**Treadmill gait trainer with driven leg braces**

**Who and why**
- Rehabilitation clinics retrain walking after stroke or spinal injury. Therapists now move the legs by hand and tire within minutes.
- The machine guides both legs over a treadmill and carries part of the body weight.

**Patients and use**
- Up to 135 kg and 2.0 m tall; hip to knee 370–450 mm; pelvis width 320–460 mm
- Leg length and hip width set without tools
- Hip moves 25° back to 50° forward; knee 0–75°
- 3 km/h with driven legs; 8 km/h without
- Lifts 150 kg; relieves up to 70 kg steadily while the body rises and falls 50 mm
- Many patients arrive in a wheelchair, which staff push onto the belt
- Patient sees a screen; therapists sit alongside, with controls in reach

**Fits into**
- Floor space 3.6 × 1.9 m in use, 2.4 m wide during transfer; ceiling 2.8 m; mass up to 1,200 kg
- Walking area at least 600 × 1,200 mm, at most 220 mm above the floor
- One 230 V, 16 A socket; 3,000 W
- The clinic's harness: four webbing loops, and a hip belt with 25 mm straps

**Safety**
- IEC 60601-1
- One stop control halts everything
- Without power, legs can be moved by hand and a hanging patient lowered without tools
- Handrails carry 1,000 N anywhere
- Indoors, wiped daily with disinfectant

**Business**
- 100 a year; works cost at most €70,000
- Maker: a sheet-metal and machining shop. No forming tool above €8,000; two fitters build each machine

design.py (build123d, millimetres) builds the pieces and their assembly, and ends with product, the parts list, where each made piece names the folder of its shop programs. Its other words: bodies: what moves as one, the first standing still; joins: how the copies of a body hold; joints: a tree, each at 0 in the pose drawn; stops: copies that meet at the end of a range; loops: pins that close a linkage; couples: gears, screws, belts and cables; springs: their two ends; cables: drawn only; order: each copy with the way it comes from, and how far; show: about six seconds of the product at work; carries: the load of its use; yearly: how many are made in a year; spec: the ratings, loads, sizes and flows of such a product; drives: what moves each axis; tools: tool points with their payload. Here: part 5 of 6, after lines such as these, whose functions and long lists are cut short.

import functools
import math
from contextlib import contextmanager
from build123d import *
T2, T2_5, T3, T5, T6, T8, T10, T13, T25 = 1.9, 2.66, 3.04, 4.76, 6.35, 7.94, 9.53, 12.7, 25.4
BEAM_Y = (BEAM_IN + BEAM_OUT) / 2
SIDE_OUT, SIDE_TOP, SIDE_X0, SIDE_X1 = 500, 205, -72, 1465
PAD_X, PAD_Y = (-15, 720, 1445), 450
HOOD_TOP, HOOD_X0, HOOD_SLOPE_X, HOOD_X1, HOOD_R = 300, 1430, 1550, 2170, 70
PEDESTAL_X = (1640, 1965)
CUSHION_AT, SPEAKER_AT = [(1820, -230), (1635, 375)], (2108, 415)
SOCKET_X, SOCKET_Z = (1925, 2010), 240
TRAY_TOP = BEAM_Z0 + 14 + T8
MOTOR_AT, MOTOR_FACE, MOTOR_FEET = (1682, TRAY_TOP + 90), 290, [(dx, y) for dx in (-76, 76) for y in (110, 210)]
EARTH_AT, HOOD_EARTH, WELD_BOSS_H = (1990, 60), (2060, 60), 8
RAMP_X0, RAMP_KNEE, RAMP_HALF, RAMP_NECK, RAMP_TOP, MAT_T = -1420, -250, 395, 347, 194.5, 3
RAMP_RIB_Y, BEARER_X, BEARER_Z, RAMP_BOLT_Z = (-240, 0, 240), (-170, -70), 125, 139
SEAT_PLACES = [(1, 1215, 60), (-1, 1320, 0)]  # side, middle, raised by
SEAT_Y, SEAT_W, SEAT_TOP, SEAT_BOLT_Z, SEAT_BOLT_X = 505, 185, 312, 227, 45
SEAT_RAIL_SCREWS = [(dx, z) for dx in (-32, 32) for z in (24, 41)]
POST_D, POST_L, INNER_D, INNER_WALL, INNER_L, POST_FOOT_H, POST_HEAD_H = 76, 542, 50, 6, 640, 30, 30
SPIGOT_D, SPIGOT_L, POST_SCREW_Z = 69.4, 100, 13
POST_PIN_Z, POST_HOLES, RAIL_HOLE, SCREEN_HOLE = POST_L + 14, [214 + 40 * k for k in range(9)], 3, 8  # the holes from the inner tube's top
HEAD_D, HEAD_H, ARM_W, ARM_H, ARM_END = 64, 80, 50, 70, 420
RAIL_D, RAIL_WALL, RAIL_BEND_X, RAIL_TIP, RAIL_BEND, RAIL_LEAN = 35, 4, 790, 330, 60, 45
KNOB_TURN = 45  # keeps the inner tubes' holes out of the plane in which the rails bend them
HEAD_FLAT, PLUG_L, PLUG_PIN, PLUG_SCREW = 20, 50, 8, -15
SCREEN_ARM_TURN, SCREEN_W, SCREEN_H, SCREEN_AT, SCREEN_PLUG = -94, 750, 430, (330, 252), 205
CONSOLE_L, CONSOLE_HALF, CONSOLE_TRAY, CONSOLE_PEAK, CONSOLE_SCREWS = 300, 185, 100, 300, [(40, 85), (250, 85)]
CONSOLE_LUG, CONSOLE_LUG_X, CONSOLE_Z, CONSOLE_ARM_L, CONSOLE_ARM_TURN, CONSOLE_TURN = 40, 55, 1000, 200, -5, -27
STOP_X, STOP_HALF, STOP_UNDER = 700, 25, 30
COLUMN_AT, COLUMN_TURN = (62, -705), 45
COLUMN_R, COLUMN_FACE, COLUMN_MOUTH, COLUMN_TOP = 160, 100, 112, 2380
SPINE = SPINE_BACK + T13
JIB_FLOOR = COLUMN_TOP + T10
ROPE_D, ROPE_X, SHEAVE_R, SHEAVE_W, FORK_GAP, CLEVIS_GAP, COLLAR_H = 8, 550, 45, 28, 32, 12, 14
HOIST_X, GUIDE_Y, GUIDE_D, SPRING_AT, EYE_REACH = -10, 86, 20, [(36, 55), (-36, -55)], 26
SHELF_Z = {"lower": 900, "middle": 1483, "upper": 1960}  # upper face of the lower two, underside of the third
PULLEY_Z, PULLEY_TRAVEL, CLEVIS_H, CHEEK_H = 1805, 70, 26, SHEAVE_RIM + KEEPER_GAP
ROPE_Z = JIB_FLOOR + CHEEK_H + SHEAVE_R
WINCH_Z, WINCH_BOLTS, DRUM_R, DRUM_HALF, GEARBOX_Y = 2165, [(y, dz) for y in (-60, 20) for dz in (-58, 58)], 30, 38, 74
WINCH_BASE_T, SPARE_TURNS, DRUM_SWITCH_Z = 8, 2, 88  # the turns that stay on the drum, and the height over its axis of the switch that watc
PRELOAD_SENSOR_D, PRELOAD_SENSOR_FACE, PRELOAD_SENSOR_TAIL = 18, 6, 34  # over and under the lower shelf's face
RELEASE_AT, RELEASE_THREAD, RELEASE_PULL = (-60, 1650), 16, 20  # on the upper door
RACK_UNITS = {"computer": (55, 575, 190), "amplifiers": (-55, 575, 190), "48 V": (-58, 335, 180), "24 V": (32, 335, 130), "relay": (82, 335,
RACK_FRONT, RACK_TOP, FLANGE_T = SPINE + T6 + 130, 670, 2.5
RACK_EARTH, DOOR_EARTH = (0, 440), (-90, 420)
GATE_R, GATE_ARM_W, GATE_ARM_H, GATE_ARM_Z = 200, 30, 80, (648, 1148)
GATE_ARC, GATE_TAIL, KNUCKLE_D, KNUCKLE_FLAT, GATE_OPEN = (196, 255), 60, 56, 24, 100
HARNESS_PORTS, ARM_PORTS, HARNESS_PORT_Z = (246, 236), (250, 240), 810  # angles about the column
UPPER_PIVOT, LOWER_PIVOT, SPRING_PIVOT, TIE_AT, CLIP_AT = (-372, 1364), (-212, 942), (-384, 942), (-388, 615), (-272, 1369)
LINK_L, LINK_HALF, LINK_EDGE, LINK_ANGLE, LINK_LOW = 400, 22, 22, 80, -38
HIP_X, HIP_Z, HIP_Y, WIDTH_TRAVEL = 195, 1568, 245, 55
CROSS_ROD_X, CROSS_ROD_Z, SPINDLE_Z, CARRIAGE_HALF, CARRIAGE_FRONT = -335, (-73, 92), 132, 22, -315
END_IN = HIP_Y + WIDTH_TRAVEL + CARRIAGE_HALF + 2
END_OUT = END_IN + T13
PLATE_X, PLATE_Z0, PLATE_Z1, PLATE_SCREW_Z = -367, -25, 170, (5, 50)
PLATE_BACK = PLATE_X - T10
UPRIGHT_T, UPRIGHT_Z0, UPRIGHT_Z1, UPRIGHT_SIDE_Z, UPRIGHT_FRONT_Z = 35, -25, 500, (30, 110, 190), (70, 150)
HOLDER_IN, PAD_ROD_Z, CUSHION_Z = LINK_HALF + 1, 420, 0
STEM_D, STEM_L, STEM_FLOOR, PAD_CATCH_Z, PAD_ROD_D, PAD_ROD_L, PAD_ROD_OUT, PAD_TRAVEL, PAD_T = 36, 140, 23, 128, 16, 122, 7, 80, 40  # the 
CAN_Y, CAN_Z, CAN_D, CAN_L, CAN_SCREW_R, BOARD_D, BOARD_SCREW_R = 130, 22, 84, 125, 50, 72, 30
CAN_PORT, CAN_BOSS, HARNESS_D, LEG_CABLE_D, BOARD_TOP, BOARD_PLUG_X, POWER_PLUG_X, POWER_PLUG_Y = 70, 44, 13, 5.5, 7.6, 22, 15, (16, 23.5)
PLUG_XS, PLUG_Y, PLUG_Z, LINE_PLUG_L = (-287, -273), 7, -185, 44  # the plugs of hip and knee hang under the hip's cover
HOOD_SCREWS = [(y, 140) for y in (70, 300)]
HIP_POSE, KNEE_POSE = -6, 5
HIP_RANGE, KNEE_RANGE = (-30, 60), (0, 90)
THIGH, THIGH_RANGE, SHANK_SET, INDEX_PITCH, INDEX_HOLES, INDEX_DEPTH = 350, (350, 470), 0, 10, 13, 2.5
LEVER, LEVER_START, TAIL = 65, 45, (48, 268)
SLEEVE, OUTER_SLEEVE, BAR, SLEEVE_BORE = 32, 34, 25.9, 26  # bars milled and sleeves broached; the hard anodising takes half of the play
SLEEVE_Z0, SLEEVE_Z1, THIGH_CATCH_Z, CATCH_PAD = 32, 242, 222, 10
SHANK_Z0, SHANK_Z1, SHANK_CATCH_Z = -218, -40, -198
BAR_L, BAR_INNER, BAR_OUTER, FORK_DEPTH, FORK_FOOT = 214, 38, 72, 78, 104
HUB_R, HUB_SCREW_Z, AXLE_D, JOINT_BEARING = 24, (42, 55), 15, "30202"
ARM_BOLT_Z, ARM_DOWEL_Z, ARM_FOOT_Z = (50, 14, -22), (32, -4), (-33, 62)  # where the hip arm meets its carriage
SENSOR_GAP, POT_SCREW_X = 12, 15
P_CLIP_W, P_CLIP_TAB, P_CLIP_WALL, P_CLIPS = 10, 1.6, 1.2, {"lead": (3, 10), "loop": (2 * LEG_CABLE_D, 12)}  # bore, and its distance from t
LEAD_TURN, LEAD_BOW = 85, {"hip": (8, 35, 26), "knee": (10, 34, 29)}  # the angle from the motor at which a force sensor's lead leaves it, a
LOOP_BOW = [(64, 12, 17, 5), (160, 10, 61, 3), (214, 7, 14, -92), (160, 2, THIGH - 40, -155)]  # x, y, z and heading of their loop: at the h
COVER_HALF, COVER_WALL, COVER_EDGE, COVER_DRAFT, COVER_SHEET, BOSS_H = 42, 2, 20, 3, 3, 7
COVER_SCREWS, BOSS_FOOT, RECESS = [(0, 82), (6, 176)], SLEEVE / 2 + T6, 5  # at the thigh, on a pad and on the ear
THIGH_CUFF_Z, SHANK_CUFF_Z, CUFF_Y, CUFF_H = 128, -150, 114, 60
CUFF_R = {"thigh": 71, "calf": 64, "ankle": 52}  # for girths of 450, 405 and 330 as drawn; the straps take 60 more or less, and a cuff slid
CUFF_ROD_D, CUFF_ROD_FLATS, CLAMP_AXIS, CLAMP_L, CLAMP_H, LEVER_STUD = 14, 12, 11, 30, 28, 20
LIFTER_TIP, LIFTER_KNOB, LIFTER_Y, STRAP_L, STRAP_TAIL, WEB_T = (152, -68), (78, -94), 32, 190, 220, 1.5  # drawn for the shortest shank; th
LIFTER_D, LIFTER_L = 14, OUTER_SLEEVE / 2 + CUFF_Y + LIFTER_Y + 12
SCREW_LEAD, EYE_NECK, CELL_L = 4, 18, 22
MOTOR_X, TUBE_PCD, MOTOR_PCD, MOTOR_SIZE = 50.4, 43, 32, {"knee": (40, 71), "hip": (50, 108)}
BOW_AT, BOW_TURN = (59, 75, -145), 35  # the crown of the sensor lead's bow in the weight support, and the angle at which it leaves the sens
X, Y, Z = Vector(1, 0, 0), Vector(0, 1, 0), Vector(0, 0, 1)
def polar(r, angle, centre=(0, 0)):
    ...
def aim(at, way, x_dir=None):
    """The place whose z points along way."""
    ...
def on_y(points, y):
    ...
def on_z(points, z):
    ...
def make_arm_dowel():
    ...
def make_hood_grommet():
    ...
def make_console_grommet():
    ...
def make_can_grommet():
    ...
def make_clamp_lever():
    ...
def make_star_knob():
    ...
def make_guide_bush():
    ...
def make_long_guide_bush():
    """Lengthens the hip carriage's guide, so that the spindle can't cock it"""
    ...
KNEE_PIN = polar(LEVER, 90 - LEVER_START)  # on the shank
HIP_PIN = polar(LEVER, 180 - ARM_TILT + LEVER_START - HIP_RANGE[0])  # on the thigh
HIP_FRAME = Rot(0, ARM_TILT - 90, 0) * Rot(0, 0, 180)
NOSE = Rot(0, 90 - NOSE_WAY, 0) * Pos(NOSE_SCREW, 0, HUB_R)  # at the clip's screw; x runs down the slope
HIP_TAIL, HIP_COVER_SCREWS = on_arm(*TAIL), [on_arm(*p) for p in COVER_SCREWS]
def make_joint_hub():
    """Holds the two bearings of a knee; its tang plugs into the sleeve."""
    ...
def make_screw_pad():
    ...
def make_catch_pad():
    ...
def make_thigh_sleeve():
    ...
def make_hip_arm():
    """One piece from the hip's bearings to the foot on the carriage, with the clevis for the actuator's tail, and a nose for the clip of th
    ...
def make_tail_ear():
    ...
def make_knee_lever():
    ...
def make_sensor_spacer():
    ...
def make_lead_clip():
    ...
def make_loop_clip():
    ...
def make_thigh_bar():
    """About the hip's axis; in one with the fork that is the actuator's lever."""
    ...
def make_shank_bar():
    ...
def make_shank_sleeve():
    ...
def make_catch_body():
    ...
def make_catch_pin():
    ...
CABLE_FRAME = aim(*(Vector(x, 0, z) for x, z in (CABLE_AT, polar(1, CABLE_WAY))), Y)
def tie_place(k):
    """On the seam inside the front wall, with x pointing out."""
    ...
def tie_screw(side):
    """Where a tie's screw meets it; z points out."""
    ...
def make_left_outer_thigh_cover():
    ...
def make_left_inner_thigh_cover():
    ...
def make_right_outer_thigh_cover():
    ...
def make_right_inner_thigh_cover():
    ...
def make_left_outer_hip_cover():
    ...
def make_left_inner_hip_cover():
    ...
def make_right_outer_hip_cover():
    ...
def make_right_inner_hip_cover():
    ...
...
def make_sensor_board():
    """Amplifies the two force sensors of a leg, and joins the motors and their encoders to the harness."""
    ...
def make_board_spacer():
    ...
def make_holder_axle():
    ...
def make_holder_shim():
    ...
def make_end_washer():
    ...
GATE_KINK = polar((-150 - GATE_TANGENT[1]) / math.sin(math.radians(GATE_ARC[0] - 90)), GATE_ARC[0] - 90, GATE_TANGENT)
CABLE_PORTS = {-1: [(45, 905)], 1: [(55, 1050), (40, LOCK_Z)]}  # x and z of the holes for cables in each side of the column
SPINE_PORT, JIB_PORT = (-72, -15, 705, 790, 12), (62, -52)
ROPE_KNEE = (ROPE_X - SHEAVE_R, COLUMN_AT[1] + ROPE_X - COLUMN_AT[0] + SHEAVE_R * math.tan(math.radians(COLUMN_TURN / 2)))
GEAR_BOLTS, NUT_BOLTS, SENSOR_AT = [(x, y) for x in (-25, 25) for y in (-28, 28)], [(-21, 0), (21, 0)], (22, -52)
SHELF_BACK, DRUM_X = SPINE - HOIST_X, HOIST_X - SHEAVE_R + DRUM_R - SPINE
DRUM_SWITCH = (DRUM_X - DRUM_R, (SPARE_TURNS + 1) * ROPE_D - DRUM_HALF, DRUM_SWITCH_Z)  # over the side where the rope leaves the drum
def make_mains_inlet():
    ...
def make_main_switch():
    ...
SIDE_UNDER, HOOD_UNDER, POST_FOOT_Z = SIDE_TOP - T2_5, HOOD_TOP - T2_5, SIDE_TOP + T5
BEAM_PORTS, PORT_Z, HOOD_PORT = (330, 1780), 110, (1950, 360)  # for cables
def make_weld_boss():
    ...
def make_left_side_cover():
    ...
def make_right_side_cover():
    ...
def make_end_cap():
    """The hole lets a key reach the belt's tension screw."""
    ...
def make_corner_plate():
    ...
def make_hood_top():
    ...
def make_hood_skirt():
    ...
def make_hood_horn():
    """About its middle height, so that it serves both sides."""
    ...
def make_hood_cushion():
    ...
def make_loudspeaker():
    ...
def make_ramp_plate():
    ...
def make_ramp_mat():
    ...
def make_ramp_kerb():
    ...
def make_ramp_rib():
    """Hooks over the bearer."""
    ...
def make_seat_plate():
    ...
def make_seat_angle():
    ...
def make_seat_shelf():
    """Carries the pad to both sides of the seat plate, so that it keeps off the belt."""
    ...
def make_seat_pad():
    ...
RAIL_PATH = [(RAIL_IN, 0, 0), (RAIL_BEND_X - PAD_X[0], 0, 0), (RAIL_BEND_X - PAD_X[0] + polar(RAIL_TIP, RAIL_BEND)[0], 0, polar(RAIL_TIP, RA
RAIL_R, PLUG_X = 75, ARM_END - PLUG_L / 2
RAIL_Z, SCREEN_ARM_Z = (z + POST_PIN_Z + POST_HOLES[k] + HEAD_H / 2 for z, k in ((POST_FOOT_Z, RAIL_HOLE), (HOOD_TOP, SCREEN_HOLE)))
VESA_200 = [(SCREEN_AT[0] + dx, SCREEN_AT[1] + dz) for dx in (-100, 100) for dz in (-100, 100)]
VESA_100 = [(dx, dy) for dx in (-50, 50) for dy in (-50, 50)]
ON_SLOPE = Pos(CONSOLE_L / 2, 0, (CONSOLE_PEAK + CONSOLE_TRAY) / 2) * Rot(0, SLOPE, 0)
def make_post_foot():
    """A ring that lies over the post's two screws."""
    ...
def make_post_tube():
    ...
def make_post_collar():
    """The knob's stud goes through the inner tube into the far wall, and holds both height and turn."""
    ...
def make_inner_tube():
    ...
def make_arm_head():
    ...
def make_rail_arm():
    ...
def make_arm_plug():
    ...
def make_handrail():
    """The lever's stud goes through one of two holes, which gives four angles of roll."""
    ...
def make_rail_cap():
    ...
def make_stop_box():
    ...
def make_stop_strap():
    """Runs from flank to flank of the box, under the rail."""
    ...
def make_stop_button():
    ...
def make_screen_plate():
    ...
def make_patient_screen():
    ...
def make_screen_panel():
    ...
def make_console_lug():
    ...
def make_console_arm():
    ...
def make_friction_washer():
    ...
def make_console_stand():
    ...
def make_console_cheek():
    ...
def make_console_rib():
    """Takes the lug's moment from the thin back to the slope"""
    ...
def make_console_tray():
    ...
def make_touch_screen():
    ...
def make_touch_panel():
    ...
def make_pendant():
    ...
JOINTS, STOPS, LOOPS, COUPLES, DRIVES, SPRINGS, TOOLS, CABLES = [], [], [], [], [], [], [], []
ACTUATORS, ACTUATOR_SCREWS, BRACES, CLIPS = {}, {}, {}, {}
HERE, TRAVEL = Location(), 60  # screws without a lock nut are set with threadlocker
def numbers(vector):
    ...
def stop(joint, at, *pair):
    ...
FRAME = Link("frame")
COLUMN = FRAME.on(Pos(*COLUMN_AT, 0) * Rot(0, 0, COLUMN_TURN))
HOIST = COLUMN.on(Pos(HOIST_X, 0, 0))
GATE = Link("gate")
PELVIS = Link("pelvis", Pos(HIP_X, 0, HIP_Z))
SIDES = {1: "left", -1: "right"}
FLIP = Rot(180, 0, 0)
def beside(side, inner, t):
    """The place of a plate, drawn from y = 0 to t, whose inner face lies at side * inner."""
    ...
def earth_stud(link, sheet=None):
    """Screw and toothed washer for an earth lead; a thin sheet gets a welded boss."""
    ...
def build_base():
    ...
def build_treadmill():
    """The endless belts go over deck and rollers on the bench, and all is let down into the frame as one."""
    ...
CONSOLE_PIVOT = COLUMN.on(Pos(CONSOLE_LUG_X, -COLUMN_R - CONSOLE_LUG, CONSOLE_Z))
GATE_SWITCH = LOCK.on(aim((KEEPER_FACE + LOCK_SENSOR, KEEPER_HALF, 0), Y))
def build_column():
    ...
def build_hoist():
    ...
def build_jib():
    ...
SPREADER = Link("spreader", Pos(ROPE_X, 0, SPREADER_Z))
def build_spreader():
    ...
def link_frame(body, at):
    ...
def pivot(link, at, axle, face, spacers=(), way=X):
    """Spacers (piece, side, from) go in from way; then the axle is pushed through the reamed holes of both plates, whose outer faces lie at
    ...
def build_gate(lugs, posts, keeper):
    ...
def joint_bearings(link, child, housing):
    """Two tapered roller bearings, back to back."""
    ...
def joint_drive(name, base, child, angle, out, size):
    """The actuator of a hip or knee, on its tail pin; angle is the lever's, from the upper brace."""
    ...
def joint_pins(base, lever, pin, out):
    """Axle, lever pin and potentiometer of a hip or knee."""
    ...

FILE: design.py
def clip_on(seat, size):
    """A cable's clip on a spacer; gives the middle of its loop."""
    bore, reach = P_CLIPS[size]
    seat.put(make_sensor_spacer)
    seat.put({"lead": make_lead_clip, "loop": make_loop_clip}[size], Pos(0, 0, SENSOR_GAP))
    seat.screws("Button", 5, 25, [(0, 0, SENSOR_GAP + P_CLIP_TAB)], Z)
    return seat.on(Pos(0, reach, SENSOR_GAP + P_CLIP_TAB - P_CLIP_WALL - bore / 2))


def index_catch(name, link, z, half, out, bar, width=BAR):
    """The catch that sets the length of a brace or stem; gives what holds the setting."""
    seat = link.on(aim(out * (half + CATCH_PAD) + Z * z, out))
    parts = seat.step([seat.copy(make_catch_body), seat.on(body=name + " catch").copy(make_catch_pin)], Z)
    pull = round(11 - half + width / 2 - INDEX_DEPTH + 0.2, 2)
    seat.joint(name + " catch", "slide", name + " catch", (0, 0, 4), Z, (0, pull), holds_by=parts)
    return {"after": {name + " catch": pull}, "holds_by": [parts[1], bar]}


CUFFS = {"thigh": (make_thigh_cuff_rod, make_thigh_cuff_shell, make_thigh_cuff_band), "calf": (make_shank_cuff_rod, make_calf_cuff_shell, make_calf_cuff_band),
         "ankle": (make_shank_cuff_rod, make_ankle_cuff_shell, make_ankle_cuff_band)}


def cuff(name, link, side, z, half, size):
    """Bent rod, shell and strap, set by two levers; the clamp on the brace is there. Drawn at one setting"""
    r, (bar, shell, strap) = CUFF_R[size], CUFFS[size]
    y, back = side * (half + CLAMP_AXIS), -r - CLAMP_AXIS - 4
    link.put(bar, Pos(back, y, z) * (HERE if side > 0 else FLIP), -X)
    link.put(make_clamp_lever, aim((0, y + side * (CUFF_ROD_D / 2 + LEVER_STUD), z), Y * side, -Z if size == "thigh" else -X), Y * side, LEVER_STUD)
    leg = link.on(Pos(-4, -side * CUFF_Y, z))
    inward = leg.on(FLIP if side > 0 else HERE)  # the ring lies between the legs
    with leg.aside(name, Y * -side, 70):
        shell = inward.put(shell)
        leg.put(make_rod_clamp, aim((-r, 0, 0), -X, Y), -X, weld=shell)
        inward.put(make_cuff_ring, Pos(0, r, 0), Y, 20)
        inward.put(make_cuff_rivet, aim((RIVET_X, r + CLIP_T, 0), Y), Y, 10)
        strap = inward.loop_on(strap, HERE, "threaded", glue=shell)
        inward.put(make_hook_tape, aim((r - T2, 0, 0), X, Y), sew=strap)
    leg.put(make_clamp_lever, aim((back + 4 - CUFF_ROD_D / 2 - LEVER_STUD, 0, 0), -X, Z if size == "thigh" else -Z), -X, LEVER_STUD)
    return shell


def foot_lifter(shank, out):
    lifter = shank.on(Pos(LIFTER_TIP[0], 0, LIFTER_TIP[1]) * Rot(0, HIP_POSE - KNEE_POSE, 0))
    shank.put(make_lifter_knob, aim(Vector(LIFTER_KNOB[0], 0, LIFTER_KNOB[1]) + out * (OUTER_SLEEVE / 2 + T10), out), out, 12)
    bar = lifter.put(make_lifter_rod, aim(out * (OUTER_SLEEVE / 2), -out), -out, 20)
    lifter.screws("Button", 8, 20, [out * (OUTER_SLEEVE / 2 + T10)], out)
    lifter.put(make_end_washer, aim(out * (OUTER_SLEEVE / 2 - LIFTER_L), -out), -out, 10)
    lifter.screws("Button", 8, 16, [out * (OUTER_SLEEVE / 2 - LIFTER_L - T2)], -out)
    foot, springs = lifter.on(Pos(out * -CUFF_Y)), []
    for line in (foot.on(Pos(0, way * LIFTER_Y, 0)) for way in SIDES):
        buckle = line.put(make_buckle, Pos(0, 0, -BUCKLE_DROP), X)
        strap = line.loop_on(make_lifter_strap, HERE, "threaded", tie=bar, clamp=buckle)
        springs.append(line.put(make_lifter_spring, Pos(0, 0, -STRAP_L), X))
        line.loop_on(make_strap_eye, Pos(0, 0, -STRAP_L), "threaded", tie=springs[-1], sew=strap)
    toes = foot.on(Pos(0, 0, -STRAP_L - SPRING_EYES))
    loop = toes.loop_on(make_foot_loop, HERE, "threaded", tie=springs)
    toes.put(make_hook_tape, Rot(-LOOP_LEAN, 0, 0) * Pos(0, 0, 2), X, sew=loop)
    toes.put(make_heel_strap, Pos(0, 0, HEEL_Z), -X, sew=loop)


def leg_covers(side, carriage_, knee):
    out = Y * side
    thigh, hip = {1: ((make_left_inner_thigh_cover, make_left_outer_thigh_cover), (make_left_inner_hip_cover, make_left_outer_hip_cover)),
                  -1: ((make_right_inner_thigh_cover, make_right_outer_thigh_cover), (make_right_inner_hip_cover, make_right_outer_hip_cover))}[side]
    halves = [(thigh[0], knee, -out, make_cover_boss, COVER_HALF, 25), (thigh[1], knee, out, make_short_cover_boss, COVER_HALF - RECESS, 20)]
    halves += [(piece, carriage_, way, make_long_cover_boss, COVER_HALF, 35) for piece, way in zip(hip, (-out, out))]
    for piece, link, way, boss, face, length in halves:
        spots, foot = (COVER_SCREWS, BOSS_FOOT) if link is knee else (HIP_COVER_SCREWS, SLEEVE / 2)
        with link.aside(piece.piece.lower(), way):
            cover = link.put(piece)
            link.put(boss, [aim(p, way) for p in on_y(spots, way.Y * foot)], -way, glue=cover)
            if piece is thigh[0]:
                knee.put(make_cover_tie, [tie_place(k) for k in (0, 1)], -X, 20)
                knee.put(make_cover_grommet, CABLE_FRAME, out, 20)
        seats_ = [(link.on(aim(p, way)), length) for p in on_y(spots, way.Y * face)]
        seats_ += [(knee.on(tie_place(k) * tie_screw(way.Y) * Pos(0, 0, COVER_WALL)), 8) for k in (0, 1) if link is knee]
        for seat, screw in seats_:
            seat.put(make_cover_washer, travel=10)
            seat.screws("Button", 4, screw, [(0, 0, 1)], Z)

def build_leg(side):
    name, out = SIDES[side], Y * side
    carriage_ = PELVIS.on(Pos(0, side * HIP_Y, 0), name + " side")
    hip = carriage_.on(HIP_FRAME)
    top = carriage_.on(Rot(0, -HIP_POSE, 0), name + " thigh top")
    knee = top.on(Pos(0, 0, -THIGH), name + " thigh")
    shank = knee.on(Rot(0, KNEE_POSE, 0), name + " shank")
    ankle = shank.on(Pos(0, 0, SHANK_CATCH_Z + BAR_INNER + (INDEX_HOLES - 1) * INDEX_PITCH - SHANK_SET) * FLIP, name + " ankle")

    def clamp_on(link, z, half, brace, way=out):
        link.put(make_rod_clamp, aim(way * half + Z * z, way, X), way, weld=brace)

    with PELVIS.aside(name + " leg", out, 220):
        block_ = carriage_.put(make_hip_carriage)
        carriage_.put(make_arm_dowel, [aim((CARRIAGE_FRONT - 10, 0, z), X) for z in ARM_DOWEL_Z], X, 15, press=block_)
        arm = carriage_.put(make_hip_arm, way=X)
        carriage_.screws("Cap", 8, 55, [(CARRIAGE_BACK, 0, z) for z in ARM_BOLT_Z], -X)
        bushes = {way: carriage_.put(make_guide_bush if way == side else make_long_guide_bush, [aim((CROSS_ROD_X, way * CARRIAGE_HALF, z), Y * way) for z in CROSS_ROD_Z], Y * way, press=block_) for way in SIDES}
        joint_bearings(hip, top.body, arm)
        hip_motor = joint_drive(name + " hip", hip, top.body, LEVER_START + HIP_POSE - HIP_RANGE[0], -out, "hip")
        thigh_bar = top.put(make_thigh_bar, way=-Z, travel=100)
        joint_pins(hip, top, HIP_PIN, -out)
        with knee.aside(name + " thigh", -Z):
            brace = knee.put(make_thigh_sleeve)
            for way in SIDES:
                knee.put(make_tail_ear, beside(way, SLEEVE / 2, T6), Y * way, weld=brace)
                knee.put(make_screw_pad, aim(on_y(COVER_SCREWS, way * SLEEVE / 2)[0], Y * way), Y * way, weld=brace)
            knee.put(make_catch_pad, aim(out * (SLEEVE / 2) + Z * THIGH_CATCH_Z, out), out, weld=brace)
            clamp_on(knee, THIGH_CUFF_Z, SLEEVE / 2, brace)
            with knee.aside(name + " knee hub", -Z):
                joint_bearings(knee, shank.body, knee.put(make_joint_hub))
            knee.screws("Button", 5, 12, [out * (-SLEEVE / 2) + Z * HUB_SCREW_Z[0]], -out)
        thigh_set = index_catch(name + " thigh", knee, THIGH_CATCH_Z, SLEEVE / 2, out, thigh_bar)
        with shank.aside(name + " shank", -Z):
            brace = shank.put(make_shank_sleeve)
            for way in SIDES:
                shank.put(make_knee_lever, beside(way, OUTER_SLEEVE / 2, T6), Y * way, weld=brace)
            shank.put(make_lifter_bracket, beside(side, OUTER_SLEEVE / 2, T10), out, weld=brace)
            shank.put(make_catch_pad, aim(out * (OUTER_SLEEVE / 2) + Z * SHANK_CATCH_Z, out), out, weld=brace)
            clamp_on(shank, SHANK_CUFF_Z, OUTER_SLEEVE / 2, brace)
        knee_motor = joint_drive(name + " knee", knee, shank.body, LEVER_START + KNEE_POSE, out, "knee")
        joint_pins(knee, shank, KNEE_PIN, out)
        with ankle.aside(name + " ankle", Z):
            shank_bar = ankle.put(make_shank_bar)
            clamp_on(ankle, BAR_L - 13, BAR / 2, shank_bar, -out)
        shank_set = index_catch(name + " shank", shank, SHANK_CATCH_Z, OUTER_SLEEVE / 2, out, shank_bar)
        for joint, link, way in (("hip", hip, out), ("knee", knee, -out)):  # on the patient's side; at the knee the clip's screw also holds the hub
            CLIPS[f"{name} {joint}"] = clip_on(link.on(aim(way * (SLEEVE / 2) + Z * HUB_SCREW_Z[1], way, Z * -way.Y)), "lead")
        CLIPS[name + " loop"] = clip_on(carriage_.on(NOSE * Rot(0, 0, 90 - 90 * side)), "loop")  # on the outer side, so that the loop leans away from the patient
        leg_covers(side, carriage_, knee)
        cuff(name + " thigh cuff", knee, side, THIGH_CUFF_Z, SLEEVE / 2, "thigh")
        cuff(name + " calf cuff", shank, side, SHANK_CUFF_Z, OUTER_SLEEVE / 2, "calf")
        last = cuff(name + " ankle cuff", ankle.on(FLIP), side, 13 - BAR_L, BAR / 2, "ankle")
        foot_lifter(shank, out)
        carriage_.put(make_belt_rod, aim((CARRIAGE_FRONT, 0, BELT_ROD_Z), X), X)
        carriage_.screws("Cap", 8, 55, [(CARRIAGE_BACK, 0, BELT_ROD_Z)], -X)
        anchor = carriage_.on(Pos(CARRIAGE_FRONT + 145, 0, BELT_ROD_Z))
        anchor.put(make_belt_anchor, way=X)
        anchor.screws("Set", 6, 16, [(4, 0, BELT_ROD_D / 2 + 16)], Z)
        end = carriage_.on(aim((CARRIAGE_FRONT + BELT_ROD_L, 0, BELT_ROD_Z), X))
        end.put(make_end_washer, travel=10)
        end.screws("Button", 8, 16, [(0, 0, T2)], Z)
        carriage_.put(make_motor_plug, [Pos(x, -side * PLUG_Y, PLUG_Z) for x in PLUG_XS], -Z)
        carriage_.put(make_signal_plug, [Pos(x, side * PLUG_Y, PLUG_Z) for x in PLUG_XS], -Z)
    carriage_.screws("Set", 5, 8, [(CROSS_ROD_X, 0, SPINDLE_Z + 19)], Z)

    PELVIS.joint(name + " width", "slide", carriage_.body, (CROSS_ROD_X, side * HIP_Y, CROSS_ROD_Z[1]), out, (-WIDTH_TRAVEL, WIDTH_TRAVEL))
    carriage_.joint(name + " hip", "hinge", top.body, (0, 0, 0), -Y, [a - HIP_POSE for a in HIP_RANGE])
    top.joint(name + " thigh length", "slide", knee.body, (0, 0, -200), -Z, [v - THIGH for v in THIGH_RANGE], **thigh_set)
    knee.joint(name + " knee", "hinge", shank.body, (0, 0, 0), Y, [a - KNEE_POSE for a in KNEE_RANGE])
    shank.joint(name + " shank length", "slide", ankle.body, (0, 0, SHANK_CATCH_Z + 10), -Z, (-SHANK_SET, (INDEX_HOLES - 1) * INDEX_PITCH - SHANK_SET), **shank_set)
    # Belt 2 : 1, lead 4, efficiency 0.87: 1,150 N on a mean arm of 63 at the hip, 520 N on 60 at the knee, over the angles of a stride; the peaks take 18 and 22 A.
    DRIVES.append({"joint": name + " hip", "by": hip_motor, "rated": 70, "peak": 280, "speed": 150})
    DRIVES.append({"joint": name + " knee", "by": knee_motor, "rated": 30, "peak": 160, "speed": 300})
    TOOLS.append({"on": last, "at": ankle.at(0, side * CUFF_Y, BAR_L - 13), "payload_kg": 8})  # a patient's leg, as one mass at the lowest cuff
    return carriage_, bushes[side][1]


CANS = {side: PELVIS.on(aim((PLATE_BACK, side * CAN_Y, CAN_Z), -X, -Y)) for side in SIDES}


def pad(name, stem):
    """A cushion whose rod is set in depth by the catch of its stem."""
    moving, end = stem.on(body=name), PAD_SEAT + PAD_ROD_L
    with stem.aside(name, Z, PAD_ROD_L):
        bar = moving.put(make_pad_rod, Pos(0, 0, PAD_SEAT))
        face = moving.on(Pos(0, 0, end) * Rot(0, -90, 0))
        plate = face.put(make_back_pad_plate, way=X)
        face.screws("Button", 6, 12, [(T5, 0, 0)], X)
        face.put(make_back_pad, Pos(T5, 0, 0), X, glue=plate)
    setting = index_catch(name, stem, PAD_CATCH_Z, PAD_ROD_D / 2, Y, bar, PAD_ROD_D)
    stem.joint(name, "slide", name, (0, 0, PAD_CATCH_Z), Z, (0, PAD_TRAVEL), **setting)


def build_pelvis():
    cushion, back = PELVIS.on(aim((PLATE_X, 0, CUSHION_Z), X, Y)), PELVIS.on(aim((PLATE_BACK, 0, PAD_ROD_Z), X, Z))
    with PELVIS.aside("holder", X):
        PELVIS.put(make_upright)
        for side in SIDES:
            PELVIS.put(make_holder_plate, beside(side, HOLDER_IN, T6), Y * side)
            PELVIS.screws("Button", 8, 20, [(UPRIGHT_X, side * (HOLDER_IN + T6), z) for z in UPRIGHT_SIDE_Z], Y * side)
        PELVIS.put(make_pelvis_plate, way=X)
        PELVIS.screws("Button", 8, 25, [(PLATE_X, 0, z) for z in UPRIGHT_FRONT_Z], X)
        cushion.put(make_pad_stem)
        PELVIS.screws("Cap", 8, 60, [(PLATE_BACK - UPRIGHT_T, 0, CUSHION_Z)], -X)
    for at, way in zip(HOLDER_PIVOTS, (Z, -Z)):
        pivot(PELVIS, at, make_holder_axle, HOLDER_IN + T6, [(make_holder_shim, side, LINK_HALF) for side in SIDES], way)

    spindle = PELVIS.on(aim((CROSS_ROD_X, 0, SPINDLE_Z), Y, X), "spindle")
    with PELVIS.aside("orthosis", X, 80):
        screw, *nuts = PELVIS.step([spindle.copy(make_width_spindle)] + [spindle.on(body=SIDES[side] + " side").copy(make_width_nut, Pos(0, 0, side * HIP_Y - CARRIAGE_HALF)) for side in SIDES], Z)
        legs = [build_leg(side) for side in SIDES]
        plates = [PELVIS.put(make_end_plate, Pos(0, side * (END_IN + T13 / 2), 0), Y * side) for side in SIDES]
        PELVIS.put(make_cross_rod, [aim((CROSS_ROD_X, 0, z), Y) for z in CROSS_ROD_Z], Y)
        PELVIS.screws("Set", 6, 12, [(CROSS_ROD_X + 22, side * (END_IN + T13 / 2), z) for side in SIDES for z in CROSS_ROD_Z], X)
        for side, (carriage_, bush), plate, nut in zip(SIDES, legs, plates, nuts):
            wheel = spindle.on(aim((0, 0, side * (END_OUT + 0.5)), Z * side, X * -side))
            wheel.put(make_handwheel)
            wheel.screws("Set", 5, 6, [(0, 11, 8)], Y)
            carriage_.put(make_ball_knob, aim((CROSS_ROD_X - GUIDE_D / 2 - 25, 0, CROSS_ROD_Z[0]), -X), -X, 25)  # locks the width; it is eased before the wheel is turned
            COUPLES.append({"follows": SIDES[side] + " width", "drive": "spindle", "ratio": 3 / 360, "between": [nut, screw], "unit": True})
            stop(SIDES[side] + " width", WIDTH_TRAVEL, bush, plate)
            stop(SIDES[side] + " width", -WIDTH_TRAVEL, nut, screw)
    turns = 360 * WIDTH_TRAVEL / 3
    spindle.on(body="pelvis").joint("spindle", "hinge", "spindle", (0, 0, END_IN + T13 / 2), Z, (-turns, turns))
    for side, can in CANS.items():
        PELVIS.screws("Cap", 6, 20, [(PLATE_BACK, side * (END_IN + T13 / 2), z) for z in PLATE_SCREW_Z], -X)
        PELVIS.put(make_spindle_hood, Pos(0, side * (HOOD_SCREWS[0][0] + HOOD_SCREWS[1][0]) / 2, 0), Z, 80)
        PELVIS.screws("Button", 5, 10, [(PLATE_BACK - T2, side * y, z) for y, z in HOOD_SCREWS], -X)
        can.put(make_board_spacer, [Pos(p) for p in on_z(BOARD_HOLES, 0)])
        can.put(make_sensor_board, Pos(0, 0, 6))
        can.screws("Cap", 3, 14, on_z(BOARD_HOLES, BOARD_TOP), Z)
        with can.aside(SIDES[side] + " can", Z):
            port = can.on(Rot(0, 0, 90 - 90 * side))
            shell = port.put(make_sensor_can)
            port.put(make_can_grommet, aim((0, CAN_BOSS, CAN_PORT), Y), Y, 20, snap=shell)
            can.put(make_cable_gland, Pos(0, 0, CAN_L))
            can.put(make_gland_nut, Pos(0, 0, CAN_L - 4) * FLIP, -Z, CAN_L)
        can.screws("Cap", 5, 12, [(way * CAN_SCREW_R, 0, 4) for way in SIDES], Z)
    back.put(make_pad_stem)
    back.put(make_long_lever, aim((0, 0, -UPRIGHT_T), -Z, -Y), -Z, 50)
    pad("back pad", back)
    pad("pelvis cushion", cushion)


# ---------------------------------------------------------------- covers, rails, seats and screens
def post(name, link, plate, knob_turn, arm_z, arm_turn):
    """A telescopic post with its arm, on the spigot and plate at link's origin; gives the arm's frame."""
    turned_, height = link.on(Rot(0, 0, knob_turn)), arm_z - link.at(0, 0, 0)[2]
    with link.aside(name + " tube", Z, SPIGOT_L + 10):
        outer = link.put(make_post_tube)
        turned_.put(make_post_collar, Pos(0, 0, POST_L), weld=outer)
    for side in SIDES:
        link.screws("Button", 8, 20, [(side * POST_D / 2, 0, POST_SCREW_Z)], X * side)
    link.put(make_post_foot, travel=POST_L + POST_HEAD_H + 5, rests=plate)
    arm = link.on(Pos(0, 0, height) * Rot(0, 0, arm_turn))
    with link.aside(name, Z, 340):
        head = arm.put(make_arm_head)
        tube = arm.put(make_rail_arm, way=X, weld=head)
        turned_.put(make_inner_tube, Pos(0, 0, height - HEAD_H / 2 - INNER_L), -Z, weld=head)
        if name == "screen post":
            arm.put(make_screen_plate, way=-Y, weld=tube)
        arm.put(make_arm_plug, Pos(PLUG_X, 0, 0), X)
        arm.screws("Button", 6, 12, [(PLUG_X + PLUG_SCREW, 0, ARM_H / 2)], Z)
    turned_.put(make_star_knob, aim((POST_D / 2, 0, POST_PIN_Z), X, Z), X, 78)
    return arm


def build_covers():
    for side, piece in zip(SIDES, (make_left_side_cover, make_right_side_cover)):
        with FRAME.aside(SIDES[side] + " side cover", Z, 170):
            cover = FRAME.put(piece)
            FRAME.put(make_end_cap, Pos(SIDE_X0 + T2_5 / 2, 0, 0) * Rot(0, 0, 90 - 90 * side), -X, weld=cover)
            FRAME.put(make_corner_plate, Pos(0, 0, SIDE_TOP + T5 / 2) * (HERE if side > 0 else FLIP), travel=10, weld=cover)
        FRAME.screws("Button", 10, 20, [(x, side * PAD_Y, SIDE_TOP) for x in PAD_X[1:]], Z)  # on bare metal, which earths the cover
    with FRAME.aside("hood", Z, 260):
        top = FRAME.put(make_hood_top)
        earth_stud(FRAME.on(Pos(*HOOD_EARTH, HOOD_UNDER) * FLIP), top)
        skirt = FRAME.put(make_hood_skirt, way=-Z, weld=top)
        FRAME.put(make_hood_horn, [Pos(0, 0, (HOOD_UNDER + SIDE_TOP + 0.5) / 2) * turn for turn in (HERE, FLIP)], -Z, weld=top)
    for piece, x in zip((make_mains_inlet, make_main_switch), SOCKET_X):
        FRAME.put(piece, aim((x, -SIDE_OUT, SOCKET_Z), -Y), -Y, snap=skirt)
    FRAME.put(make_hood_grommet, Pos(*HOOD_PORT, HOOD_TOP), snap=top)
    FRAME.screws("Button", 10, 20, [(x, -BEAM_Y, HOOD_TOP) for x in PEDESTAL_X], Z)
    FRAME.put(make_hood_cushion, [Pos(p) for p in on_z(CUSHION_AT, HOOD_TOP)], rests=top)
    FRAME.put(make_loudspeaker, Pos(*SPEAKER_AT, HOOD_TOP), rests=top)
    with FRAME.aside("ramp", None, path=[Z * 30, X * -400]):
        plate = FRAME.put(make_ramp_plate)
        FRAME.put(make_ramp_rib, [Pos(0, y, 0) for y in RAMP_RIB_Y], -Z, weld=plate)
        for side in SIDES:
            FRAME.put(make_ramp_kerb, Pos(0, side * (RAMP_HALF + T5 / 2), 0), Y * side, weld=plate)
        FRAME.put(make_ramp_mat, glue=plate)
    for side in SIDES:
        FRAME.screws("Cap", 8, 20, [(sum(BEARER_X) / 2, side * (RAMP_RIB_Y[2] + T5 / 2), RAMP_BOLT_Z)], Y * side)
    for side, x, raised in SEAT_PLACES:
        seat = FRAME.on(Pos(x, side * SEAT_Y, 0) * Rot(0, 0, 90 - 90 * side))
        seat.put(make_seat_plate, way=Y)
        seat.screws("Button", 8, 20, on_y(SEAT_RAIL_SCREWS, T8), Y)
        with seat.aside(SIDES[side] + " seat", Z):
            angle = seat.put(make_seat_angle, Pos(0, 0, raised))
            shelf_ = seat.put(make_seat_shelf, Pos(0, 0, SEAT_TOP + raised), weld=angle)
        seat.screws("Button", 8, 16, [(way * SEAT_BOLT_X, T8, SEAT_BOLT_Z + raised) for way in SIDES], Y)
        seat.put(make_seat_pad, Pos(0, 0, SEAT_TOP + T5 + raised), glue=shelf_)


def build_rails():
    for side, name in SIDES.items():
        arm = post(name + " post", FRAME.on(Pos(PAD_X[0], side * PAD_Y, POST_FOOT_Z)), f"Corner plate-{1 + (side < 0)}", -side * KNOB_TURN, RAIL_Z, 0)
        rail = arm.on(Rot(side * RAIL_LEAN, 0, 0))
        with arm.aside(name + " rail", X, 140):
            tube = rail.put(make_handrail)
            tip = Vector(RAIL_PATH[2]) - Vector(RAIL_PATH[1])
            rail.put(make_rail_cap, aim(RAIL_PATH[2], tip), tip, press=tube)
            if side < 0:
                box = arm.on(Pos(STOP_X - PAD_X[0] - 25, 0, 0))
                housing = box.put(make_stop_box, way=-X)
                box.screws("Set", 6, 12, [(0, 0, -RAIL_D / 2 - 12)], -Z)
                box.put(make_stop_button, Pos(0, 0, 56))
                box.put(make_stop_strap, Pos(15, 0, 0), -Z, 90, glue=housing)
        arm.put(make_rail_lever, aim((PLUG_X + PLUG_PIN, 0, -ARM_H / 2), -Z, -X), -Z, 65)


SCREEN_ARM = FRAME.on(Pos(PEDESTAL_X[1], BEAM_Y, SCREEN_ARM_Z) * Rot(0, 0, SCREEN_ARM_TURN))
SCREEN = SCREEN_ARM.on(Pos(SCREEN_AT[0], -ARM_W / 2 - T5, SCREEN_AT[1]))
CONSOLE_ARM = CONSOLE_PIVOT.on(Rot(0, 0, CONSOLE_ARM_TURN - COLUMN_TURN))
CONSOLE_ELBOW = CONSOLE_ARM.on(Pos(CONSOLE_ARM_L, 0, 0) * Rot(0, 0, CONSOLE_TURN - CONSOLE_ARM_TURN))
CONSOLE = CONSOLE_ELBOW.on(Pos(CONSOLE_LUG, 0, -CONSOLE_TRAY - 42))
PENDANT = COLUMN.on(aim((50, -COLUMN_R, 1480), -Y, X))


def build_screens():
    post("screen post", FRAME.on(Pos(PEDESTAL_X[1], BEAM_Y, HOOD_TOP)), "Hood top-1", KNOB_TURN, SCREEN_ARM_Z, SCREEN_ARM_TURN)
    SCREEN.step([SCREEN.copy(make_patient_screen), SCREEN.copy(make_screen_panel)], -Y)
    SCREEN_ARM.screws("Cap", 6, 14, on_y(VESA_200, -ARM_W / 2), Y)
    CONSOLE_ARM.put(make_friction_washer, travel=10)
    CONSOLE_ARM.put(make_console_arm, Pos(0, 0, 2), X)
    CONSOLE_ARM.screws("Cap", 12, 65, [(0, 0, 38)], Z)
    with CONSOLE.aside("console", X):
        stand = CONSOLE.put(make_console_stand)
        for side in SIDES:
            cheek = CONSOLE.put(make_console_cheek, Pos(0, side * (CONSOLE_HALF - 1.5 * T2), 0), Y * side, weld=stand)
            CONSOLE.put(make_weld_boss, [aim(p, Y * -side) for p in on_y(CONSOLE_SCREWS, side * (CONSOLE_HALF - 2 * T2))], Y * -side, 20, weld=cheek)
        CONSOLE.put(make_console_rib, way=-Z, weld=stand)
        CONSOLE_ELBOW.put(make_console_lug, Rot(0, 0, 180), -X, weld=stand)
        CONSOLE.put(make_console_grommet, aim((0, 50, 130), -X), -X, 20, snap=stand)
        slope = CONSOLE.on(ON_SLOPE)
        slope.step([slope.copy(make_touch_screen), slope.copy(make_touch_panel)], Z)
        slope.screws("Cap", 4, 10, on_z(VESA_100, -T2), -Z)
        CONSOLE.put(make_console_tray, way=-Z)
        for side in SIDES:
            CONSOLE.screws("Button", 5, 12, on_y(CONSOLE_SCREWS, side * CONSOLE_HALF), Y * side)
        CONSOLE_ELBOW.put(make_friction_washer, travel=10)
    CONSOLE_ELBOW.screws("Cap", 12, 65, [(0, 0, 38)], Z)
    PENDANT.put(make_pendant, magnet="Front shell-1")


build_base()
build_treadmill()
HINGE_PARTS = build_column()
build_hoist()
build_jib()
build_covers()
build_gate(*HINGE_PARTS)
build_pelvis()
build_rails()
build_screens()
build_spreader()


# ================================================================ rope and wiring
GREY_CABLE, BLACK_CABLE, EARTH_LEAD, SAFETY_CABLE = "#8b8d90 plastic", "black rubber", "#8aa81e plastic", "#d8b400 plastic"
RELAY_ENDS = [RACK_UNITS["relay"][1] + way * RACK_UNITS["relay"][2] / 2 for way in (-1, 1)]
HARNESS_Z = (GATE_ARM_Z[1] + 52, GATE_ARM_Z[1] + 30)


def via(link, *points, way=None):
    """Points that a cable passes on a link; way is its heading there, if that is fixed."""
    return [[link.body, link.at(*p), link.way(Vector(way)) if way else None] for p in points]


def laid(link, r, *corners):
    """A run that is tied down: straight from corner to corner, with bends of radius r."""
    points = [Vector(c) for c in corners]
    ways = [(b - a).normalized() for a, b in zip(points, points[1:])]
    stations = via(link, points[0], way=ways[0])
    for corner, before, after in zip(points[1:], ways, ways[1:]):
        half = math.radians(before.get_angle(after)) / 2
        middle = via(link, corner + (after - before).normalized() * (r / math.cos(half) - r), way=before + after) if half > 0.4 else []
        stations += via(link, corner - before * r * math.tan(half), way=before) + middle + via(link, corner + after * r * math.tan(half), way=after)
    return stations + via(link, points[-1], way=ways[-1])


def wrapped(link, centre, r, angles, rise=0):
    """Round a wheel whose axis is the link's y; the angles run from x toward z."""
    turn = math.copysign(90, angles[-1] - angles[0])
    return [via(link, Vector(centre) + Vector(x, rise * k, z), way=(u, 0, w))[0] for k, angle in enumerate(angles) for (x, z), (u, w) in [(polar(r, angle), polar(1, angle + turn))]]


def cable(d, finish, *runs):
    stations = [s for run in runs for s in run]
    for before, station, after in zip(stations, stations[1:], stations[2:]):
        here = Vector(station[1])
        station[2] = station[2] or numbers(((here - Vector(before[1])).normalized() + (Vector(after[1]) - here).normalized()).normalized())
    CABLES.append({"d": d, "finish": finish, "through": stations})


def lead(d, link, *corners, finish=GREY_CABLE):
    cable(d, finish, laid(link, 4 * d, *corners))


def reeve_rope():
    """Two turns stay on the drum when all is paid out."""
    top = ROPE_Z - SHEAVE_R
    cable(ROPE_D, "#e8e6e0 fabric",
          wrapped(HOIST, (DRUM_R - SHEAVE_R, ROPE_D / 2 - DRUM_HALF, WINCH_Z), DRUM_R, range(-1890, 181, 45), ROPE_D / 8),
          wrapped(HOIST.on(body="pulley"), (0, 0, PULLEY_Z + CHEEK_H), SHEAVE_R, range(180, 361, 45)),
          wrapped(HOIST, (2 * SHEAVE_R, 0, top), SHEAVE_R, (180, 135, 90)),
          wrapped(FRAME.on(Pos(*ROPE_KNEE, ROPE_Z) * Rot(-90, 0, 0)), (0, 0, 0), SHEAVE_R, (-COLUMN_TURN, 0)),
          wrapped(FRAME.on(Pos(ROPE_X, -SHEAVE_R, top) * Rot(0, 0, 90)), (0, 0, 0), SHEAVE_R, (90, 45, 0)),
          via(FRAME, (ROPE_X, 0, COLUMN_TOP), way=-Z), via(SPREADER, (0, 0, 20 + EYE_REACH + 6), way=-Z))

def wire_mains():
    (inlet, switch), y = SOCKET_X, 40 - SIDE_OUT
    lead(8, FRAME, (inlet, y, SOCKET_Z + 8), (inlet, -380, SOCKET_Z + 8), (switch, -380, SOCKET_Z + 8), (switch, y, SOCKET_Z + 8), finish=BLACK_CABLE)
    lead(8, FRAME, (switch, y, SOCKET_Z - 8), (switch, 90, SOCKET_Z - 8), (1930, 90, SOCKET_Z - 8), (1930, 90, TRAY_TOP + 50), finish=BLACK_CABLE)
    lead(8, FRAME, (1930, 5, 105), (1930, -105, 105), finish=BLACK_CABLE)
    lead(3, FRAME, (1960, 60, 105), (*EARTH_AT, 105), (*EARTH_AT, TRAY_TOP + 5), finish=EARTH_LEAD)
    lead(3, FRAME, (EARTH_AT[0] + 4, EARTH_AT[1], TRAY_TOP + 3), (2008, EARTH_AT[1], TRAY_TOP + 3), (*HOOD_EARTH, 190), (*HOOD_EARTH, HOOD_UNDER - WELD_BOSS_H - 5), finish=EARTH_LEAD)
    lead(8, FRAME, (1765, -200, 150), (1695, -200, 150), finish=BLACK_CABLE)
    lead(9, FRAME, (1660, -150, TRAY_TOP + 140), (1660, -150, 262), (1660, -30, 262), (1660, 15, 238), (1660, 60, 238), finish=BLACK_CABLE)
    lead(6, FRAME, (1845, -105, 105), (1845, 20, 105), finish=BLACK_CABLE)
    front, back = BEAM_PORTS[::-1]

    def trunk(dx, y, dz):
        return [(front + dx, y, PORT_Z + dz), (back + dx, y, PORT_Z + dz), (back + dx, -560, PORT_Z + dz)]

    lead(8, FRAME, (front - 4, -335, PORT_Z + 5), *trunk(-4, -447, 5), COLUMN.at(20, -58, PORT_Z + 5), COLUMN.at(20, -58, 245), finish=BLACK_CABLE)
    lead(5, FRAME, (1655, -295, 135), (1655, -376, 135), (front + 5, -376, PORT_Z + 5), *trunk(5, -455, 5)[:2], (back + 5, -520, PORT_Z + 5), (back + 5, -570, 135),
         COLUMN.at(0, 82, 135), COLUMN.at(0, 82, RELAY_ENDS[0]), finish=SAFETY_CABLE)  # safe torque off, from the relay
    lead(6, FRAME, (MOTOR_AT[0], -12, MOTOR_AT[1]), (MOTOR_AT[0], -105, MOTOR_AT[1]))  # the belt motor's encoder
    lead(6, FRAME, (1675, -295, PORT_Z - 3), (1675, -368, PORT_Z - 3), (front + 6, -368, PORT_Z - 3), *trunk(6, -424, -3), *(COLUMN.at(x, 55, z) for x, z in ((82, PORT_Z - 3), (82, 520), (RACK_FRONT, 520))))
    lead(6, FRAME, (1815, 20, 105), (1815, -60, 105), (1730, -60, 105), (1730, -352, 100), (front - 1, -352, 100), *trunk(-1, -430, -6),
         *(COLUMN.at(x, 40, z) for x, z in ((82, PORT_Z - 6), (82, 545), (RACK_FRONT, 545))))
    plug = Vector(SCREEN.at(SCREEN_PLUG, -25, -SCREEN_H / 2 - 60))
    cable(20, BLACK_CABLE, via(FRAME, plug, way=-Z), via(FRAME, (1895, -60, 1150), (1905, -125, 940), (1915, -60, 858), (1930, 150, 862), (1945, 315, 770)),
          laid(FRAME, 75, (*HOOD_PORT, 590), (*HOOD_PORT, 212), (1830, 60, 212), (1830, 60, TRAY_TOP + 50)))
    for d, dx, (x, y) in ((6, 0, polar(13.2, 0, HOOD_PORT)), (4, -25, polar(13.2, -35, HOOD_PORT))):  # the loudspeaker's mains and sound
        lead(d, FRAME, (SPEAKER_AT[0] + dx, SPEAKER_AT[1] - 60, 330), (SPEAKER_AT[0] + dx, 316 + dx / 2, 330), (x, y, 330), (x, y, 170), (1850, 85 + 2 * dx, 170), (1850, 85 + 2 * dx, TRAY_TOP + 50), finish=BLACK_CABLE)


def wire_actuator(name, joint, side):
    """The force sensor's lead swings in a free bow of 105 about a clip on the brace, from which the sensor keeps nearly the same distance over the whole stroke.
    From the clip it runs behind the cover's boss to the encoder cap, where it joins the motor's cable; gives that cap."""
    (tube, length, cap), brace, (x, y, z) = ACTUATORS[name], BRACES[name], LEAD_BOW[joint]
    sensor = tube.on(Pos(0, 0, EYE_NECK + CELL_L / 2 - length) * Rot(0, 0, side * LEAD_TURN), ACTUATOR_SCREWS[name])
    held = (brace.place.inverse() * CLIPS[name].place).position
    cable(3, BLACK_CABLE, via(tube, (MOTOR_X, side * 14.5, cap - 9), way=Y * side), via(tube, (MOTOR_X - 2, side * 33, cap - 28), way=-Z),
          laid(brace, 15, (16, side * 30, 104), held + Z * 42, held - Z * (P_CLIP_W / 2)), via(brace, (x, side * y, z), way=(1, side * 0.3, -0.1)), via(sensor, (10, 0, 0), way=-X))
    return tube.on(Pos(MOTOR_X, 0, cap))


def wire_force_drive():
    """The force sensor's lead stands in a free bow, with slack for the whole stroke, between the ultrasonic beam and the Bowden cable; gives the encoder cap."""
    tube, length, cap = ACTUATORS["force"]
    sensor = tube.on(Pos(0, 0, EYE_NECK + CELL_L / 2 - length) * Rot(0, 0, BOW_TURN), ACTUATOR_SCREWS["force"])
    cable(3, BLACK_CABLE, via(tube, (MOTOR_X, 14.5, cap - 9), way=Y), via(tube, BOW_AT, way=-Z), via(sensor, (10, 0, 0), way=-X))
    return tube.on(Pos(MOTOR_X, 0, cap))


def wire_column():
    stud = SPINE + T6 + 5
    lead(3, COLUMN, (stud, *RACK_EARTH), (62, *RACK_EARTH), (62, *DOOR_EARTH), (COLUMN_FACE - WELD_BOSS_H - 5, *DOOR_EARTH), finish=EARTH_LEAD)
    lead(6, COLUMN, (RACK_FRONT, -58, 275), (70, -58, 275), (70, 25, 275), (RACK_FRONT - 10, 25, 275), finish=BLACK_CABLE)
    lead(7, COLUMN, (RACK_FRONT, -58, 375), (74, -58, 375), (74, 82, 375), (RACK_FRONT - 20, 82, 375), finish="#b02018 plastic")
    lead(7, COLUMN, (-20, 82, 390), (-20, 82, 445), (-20, -40, 445), (-20, -40, 480), finish="#b02018 plastic")
    lead(4, COLUMN, (RACK_FRONT - 10, 32, 345), (55, 32, 345), (55, 82, 345), (RACK_FRONT - 20, 82, 345))
    lead(5, COLUMN, (15, 32, 400), (15, 32, 480))
    lead(5, COLUMN, (10, 82, RELAY_ENDS[1]), (10, 82, 480), finish=SAFETY_CABLE)  # the relay's state, to the computer
    lead(6, COLUMN, (0, 10, 600), (0, -10, 600))
    lead(7, COLUMN, (18, -85, RACK_TOP), (18, -85, 740), (18, -31, 740))
    cap = wire_force_drive()
    cable(7, GREY_CABLE, laid(COLUMN, 28, (2, -92, RACK_TOP), (2, -92, 720), (40, -124, 790), (40, -124, 1518), (40, -40, 1518)), via(cap, (0, 0, 0), way=-Z))
    lead(7, COLUMN, (-14, -92, RACK_TOP), (-14, -92, 730), (5, -135, 800), (5, -135, 2030), (72, -110, 2030), (72, GEARBOX_Y, 2030), (DRUM_X + SPINE + 30, GEARBOX_Y, 2030))
    y, z = RELEASE_AT
    lead(4, COLUMN, (COLUMN_FACE + T2 - RELEASE_THREAD, y, z), (66, y, z), (66, y, z + 90), (88, 95, WINCH_Z - 70), (88, 95, WINCH_Z + 30), (DRUM_X + SPINE + 35, 95, WINCH_Z + 30), finish=BLACK_CABLE)  # Bowden cable
    x, y = HOIST_X + SENSOR_AT[0], SENSOR_AT[1]
    lead(4, COLUMN, (32, 60, RACK_TOP), (32, 60, 700), (66, 60, 760), (66, y, 815), (x, y, 815), (x, y, SHELF_Z["lower"] - PRELOAD_SENSOR_TAIL))
    lead(4, COLUMN, (32, 72, RACK_TOP), (32, 72, 700), (74, 72, 760), (74, y, 1448), (x, y, 1448), (x, y, SHELF_Z["middle"] - 12))
    for k, end in enumerate(([(470, -SHEAVE_R, ROPE_Z - SHEAVE_R), (ROPE_X - FORK_GAP / 2 - T6 - 18, -SHEAVE_R, ROPE_Z - SHEAVE_R)], [(458, 32, JIB_FLOOR + 60), (ROPE_X, 32, JIB_FLOOR + 60), (ROPE_X, 32, JIB_FLOOR + 30)])):
        x, y = JIB_PORT[0], JIB_PORT[1] - 4 + 8 * k
        rise = [(10 * k, 90, RACK_TOP), (10 * k, 90, 720), (10 * k, 125, 790), (10 * k, 125, 2050), (x, 100, 2070), (x, y, 2070 + 10 * k), (x, y, JIB_FLOOR + 22), (400, y, JIB_FLOOR + 22)]
        lead(4, FRAME, *(COLUMN.at(*p) for p in rise), (end[0][0], -260, JIB_FLOOR + 22), *end)
    x, y, z = SPINE + DRUM_SWITCH[0], DRUM_SWITCH[1], WINCH_Z + DRUM_SWITCH_Z + 30
    lead(4, COLUMN, (-10, 90, RACK_TOP), (-10, 90, 720), (-10, 125, 790), (-10, 125, z + 35), (x, y, z + 35), (x, y, z))
    x, z = CABLE_PORTS[1][1]
    cable(4, BLACK_CABLE, laid(COLUMN, 16, (RACK_FRONT - 20, 72, 295), (x + 16, 72, 295), (x + 16, 135, 380), (x, 135, z - 80), (x, 135, z), (x, COLUMN_R + 4, z)), via(COLUMN, (x - 20, COLUMN_R + 22, z), (-30, COLUMN_R + 6, z)), via(GATE_SWITCH, (0, 0, 30), way=-Z))
    x, z = CABLE_PORTS[1][0]
    cable(5, BLACK_CABLE, laid(COLUMN, 20, (RACK_FRONT - 20, 90, 310), (x, 90, 310), (x, 122, 380), (x, 122, z), (x, COLUMN_R + 12, z)), via(FRAME, (-42, -515, z + 10), (-10, -494, z + 38)),
          laid(FRAME, 40, (80, -484, RAIL_Z - 15), (430, -484, RAIL_Z), (540, -PAD_Y, RAIL_Z + 32), (STOP_X - 35, -PAD_Y, RAIL_Z + 32)))
    x, z = CABLE_PORTS[-1][0]
    cable(7, "#3a3c40 plastic", laid(COLUMN, 28, (RACK_FRONT, 30, 630), (82, 30, 630), (82, -95, 700), (x + 4, -122, 820), (x + 4, -122, z), (x + 4, -COLUMN_R - 15, z)),
          via(FRAME, (300, -822, 918), (338, -800, 968), (400, -775, 990)), laid(CONSOLE, 28, (-25, 50, 130), (40, 50, 130), (ON_SLOPE * Pos(0, 0, -60)).position, ON_SLOPE.position))
    cable(6, "#b4b4b0 plastic", laid(COLUMN, 24, (RACK_FRONT, 30, 610), (74, 30, 610), (74, -100, 690), (x - 5, -135, 820), (x - 5, -135, z), (x - 5, -COLUMN_R - 30, z), (x + 10, -COLUMN_R - 50, 700)),
          via(COLUMN, (72, -222, 220), (50, -205, 125), (22, -184, 220), (14, -178, 950), (30, -174, 1250)), via(PENDANT, (0, -85, 10), way=Y))


def wire_harnesses():
    """In corrugated conduit, from the amplifiers through the gate's upper arm to the can of each leg."""
    upper, lower, slot = link_frame("upper link", UPPER_PIVOT), link_frame("lower link", LOWER_PIVOT), GATE_KINK[0]
    ends = [laid(GATE, 42, (slot, -100, HARNESS_Z[0]), (slot, -40, HARNESS_Z[0]), (CLIP_AT[0], -40, 1320), (CLIP_AT[0], -40, 1380)) + via(GATE, (CLIP_AT[0] + 26, -42, 1428), way=(0.8, 0, 0.6)) + via(upper, (265, -44, 22))
            + via(PELVIS, (-505, -38, 290), (-450, 0, 332), (-415, 75, 295), (-435, 122, 190)) + laid(CANS[1], 40, (0, 95, CAN_PORT), (0, -4, CAN_PORT), (0, -4, BOARD_TOP)),
            laid(GATE, 42, (slot, -100, HARNESS_Z[1]), (slot, -40, HARNESS_Z[1]), (slot, -40, 982), (-170, -42, 978)) + via(lower, (165, -46, -80), (255, -50, -95))
            + via(PELVIS, (-385, -90, -190)) + laid(CANS[-1], 40, (0, -85, CAN_PORT), (0, 4, CAN_PORT), (0, 4, BOARD_TOP))]
    for angle, port, z, end in zip(HARNESS_PORTS, ARM_PORTS, HARNESS_Z, ends):
        y = polar(COLUMN_R, angle - COLUMN_TURN)[1]
        rise = laid(COLUMN, 50, (-65, y, RACK_TOP), (-65, y, 705), (*polar(COLUMN_R - 30, angle - COLUMN_TURN), HARNESS_PORT_Z - 32), (*polar(COLUMN_R + 10, angle - COLUMN_TURN), HARNESS_PORT_Z + 16))
        slack = via(FRAME, (*polar(GATE_R - 6, angle - 10, COLUMN_AT), 885), (*polar(GATE_R - 6, angle - 26, COLUMN_AT), 970), (*polar(GATE_R - 4, port + 3, COLUMN_AT), 1080))
        inside = [via(GATE, (*polar(GATE_R, a, COLUMN_AT), z), way=(*polar(1, a - 90), 0))[0] for a in (port - 20, 210, GATE_ARC[0])]
        cable(HARNESS_D, BLACK_CABLE, rise, slack, via(GATE, (*polar(GATE_R, port, COLUMN_AT), GATE_ARM_Z[1] + 1.5), way=(*polar(0.7, port - 90), 1)), inside, via(GATE, (*polar(35, GATE_ARC[0] + 90, GATE_KINK), z), way=(*polar(1, GATE_ARC[0] - 90), 0)), end)


def wire_leg(side):
    """A motor cable and a signal cable run side by side to each drive. The knee's pair stands in a free loop of 350 from the clip on the hip arm to the thigh cover's grommet,
    which is enough for the longest thigh at the hip's rearmost."""
    name, can = SIDES[side], CANS[side]
    carriage_, knee = PELVIS.on(Pos(0, side * HIP_Y, 0), name + " side"), BRACES[name + " knee"]
    thigh_top, middle, clip = knee.on(Pos(0, 0, THIGH), name + " thigh top"), PLUG_Z + LINE_PLUG_L / 2, CLIPS[name + " loop"].on(Rot(0, 0, 90 - 90 * side))
    caps = {joint: wire_actuator(f"{name} {joint}", joint, way) for joint, way in (("hip", side), ("knee", -side))}
    for k, (joint, plug_x) in enumerate(zip(caps, PLUG_XS)):
        way = 1 - 2 * k
        lead(4, can, (way * HARNESS_D / 2, -4 * side, 42), (way * POWER_PLUG_X, POWER_PLUG_Y[0], 42), (way * POWER_PLUG_X, POWER_PLUG_Y[0], BOARD_TOP), finish="#b02018 plastic")
        for lane, (x, y) in ((-1, (POWER_PLUG_X, POWER_PLUG_Y[1])), (1, (BOARD_PLUG_X, 0))):
            dy = lane * side * (LEG_CABLE_D + 0.1) / 2
            run = via(can, (way * x, y, BOARD_TOP), (way * 5, -3 * lane, CAN_L - 14), (way * 5, -3 * lane, CAN_L + 50), way=Z)
            run += via(PELVIS, *[(x + 40 * k * back, side * (y + 14 * k) + dy, z) for x, y, z, back in ((-645, 135, 20, 1), (-688, 140, -25, 1), (-640, 145, -65, 1), (-540, 150, -62, 0), (-440, 180, -160, 0))])
            run += via(carriage_, (-358 + 8 * k, dy - side * 30, -250 - 14 * k), (plug_x - 22, dy * 2 - side * 6, -240 - 14 * k))
            cable(LEG_CABLE_D, GREY_CABLE, run, via(carriage_, *[(plug_x, lane * side * PLUG_Y, z) for z in (PLUG_Z - 5, middle - 2)], way=Z))
            run = via(carriage_, *[(plug_x, lane * side * PLUG_Y, z) for z in (middle + 2, -108)], way=Z)
            if joint == "knee":
                run += via(carriage_, *[(x, dy - side * y, z) for x, y, z in ((-268, 24, -58), (-215, 31, -30), (-135, 31, -4), (-85, 26, 38), (-22, -4, 38))])
                run += via(clip, *[(x * P_CLIP_W / 2, dy, 0) for x in (-1, 1)], way=X)
                for link, (x, y, z, heading) in zip((carriage_, thigh_top, thigh_top, knee), LOOP_BOW):
                    run += via(link, (x, side * y + dy, z), way=X.rotate(Axis.Y, -heading))
                run += via(knee.on(CABLE_FRAME), (dy, 0, 6), (dy, 0, -8), way=-Z)
            cable(LEG_CABLE_D, GREY_CABLE, run, via(caps[joint], (0, dy * (1 if joint == "knee" else -1), 0), way=-Z))
    for joint, out in (("hip", -side), ("knee", side)):
        brace, cap = BRACES[f"{name} {joint}"], caps[joint]
        cable(3, BLACK_CABLE, via(cap, (6, out * 13.7, -9), way=(0, out, 0)), via(brace, (84, out * 33, 175)), laid(brace, 12, (60, out * 35.5, 130), (24, out * 35.5, 40), (5, out * 36.5, 9)))


reeve_rope()
wire_mains()
wire_column()
wire_harnesses()
for leg_side in SIDES:
    wire_leg(leg_side)
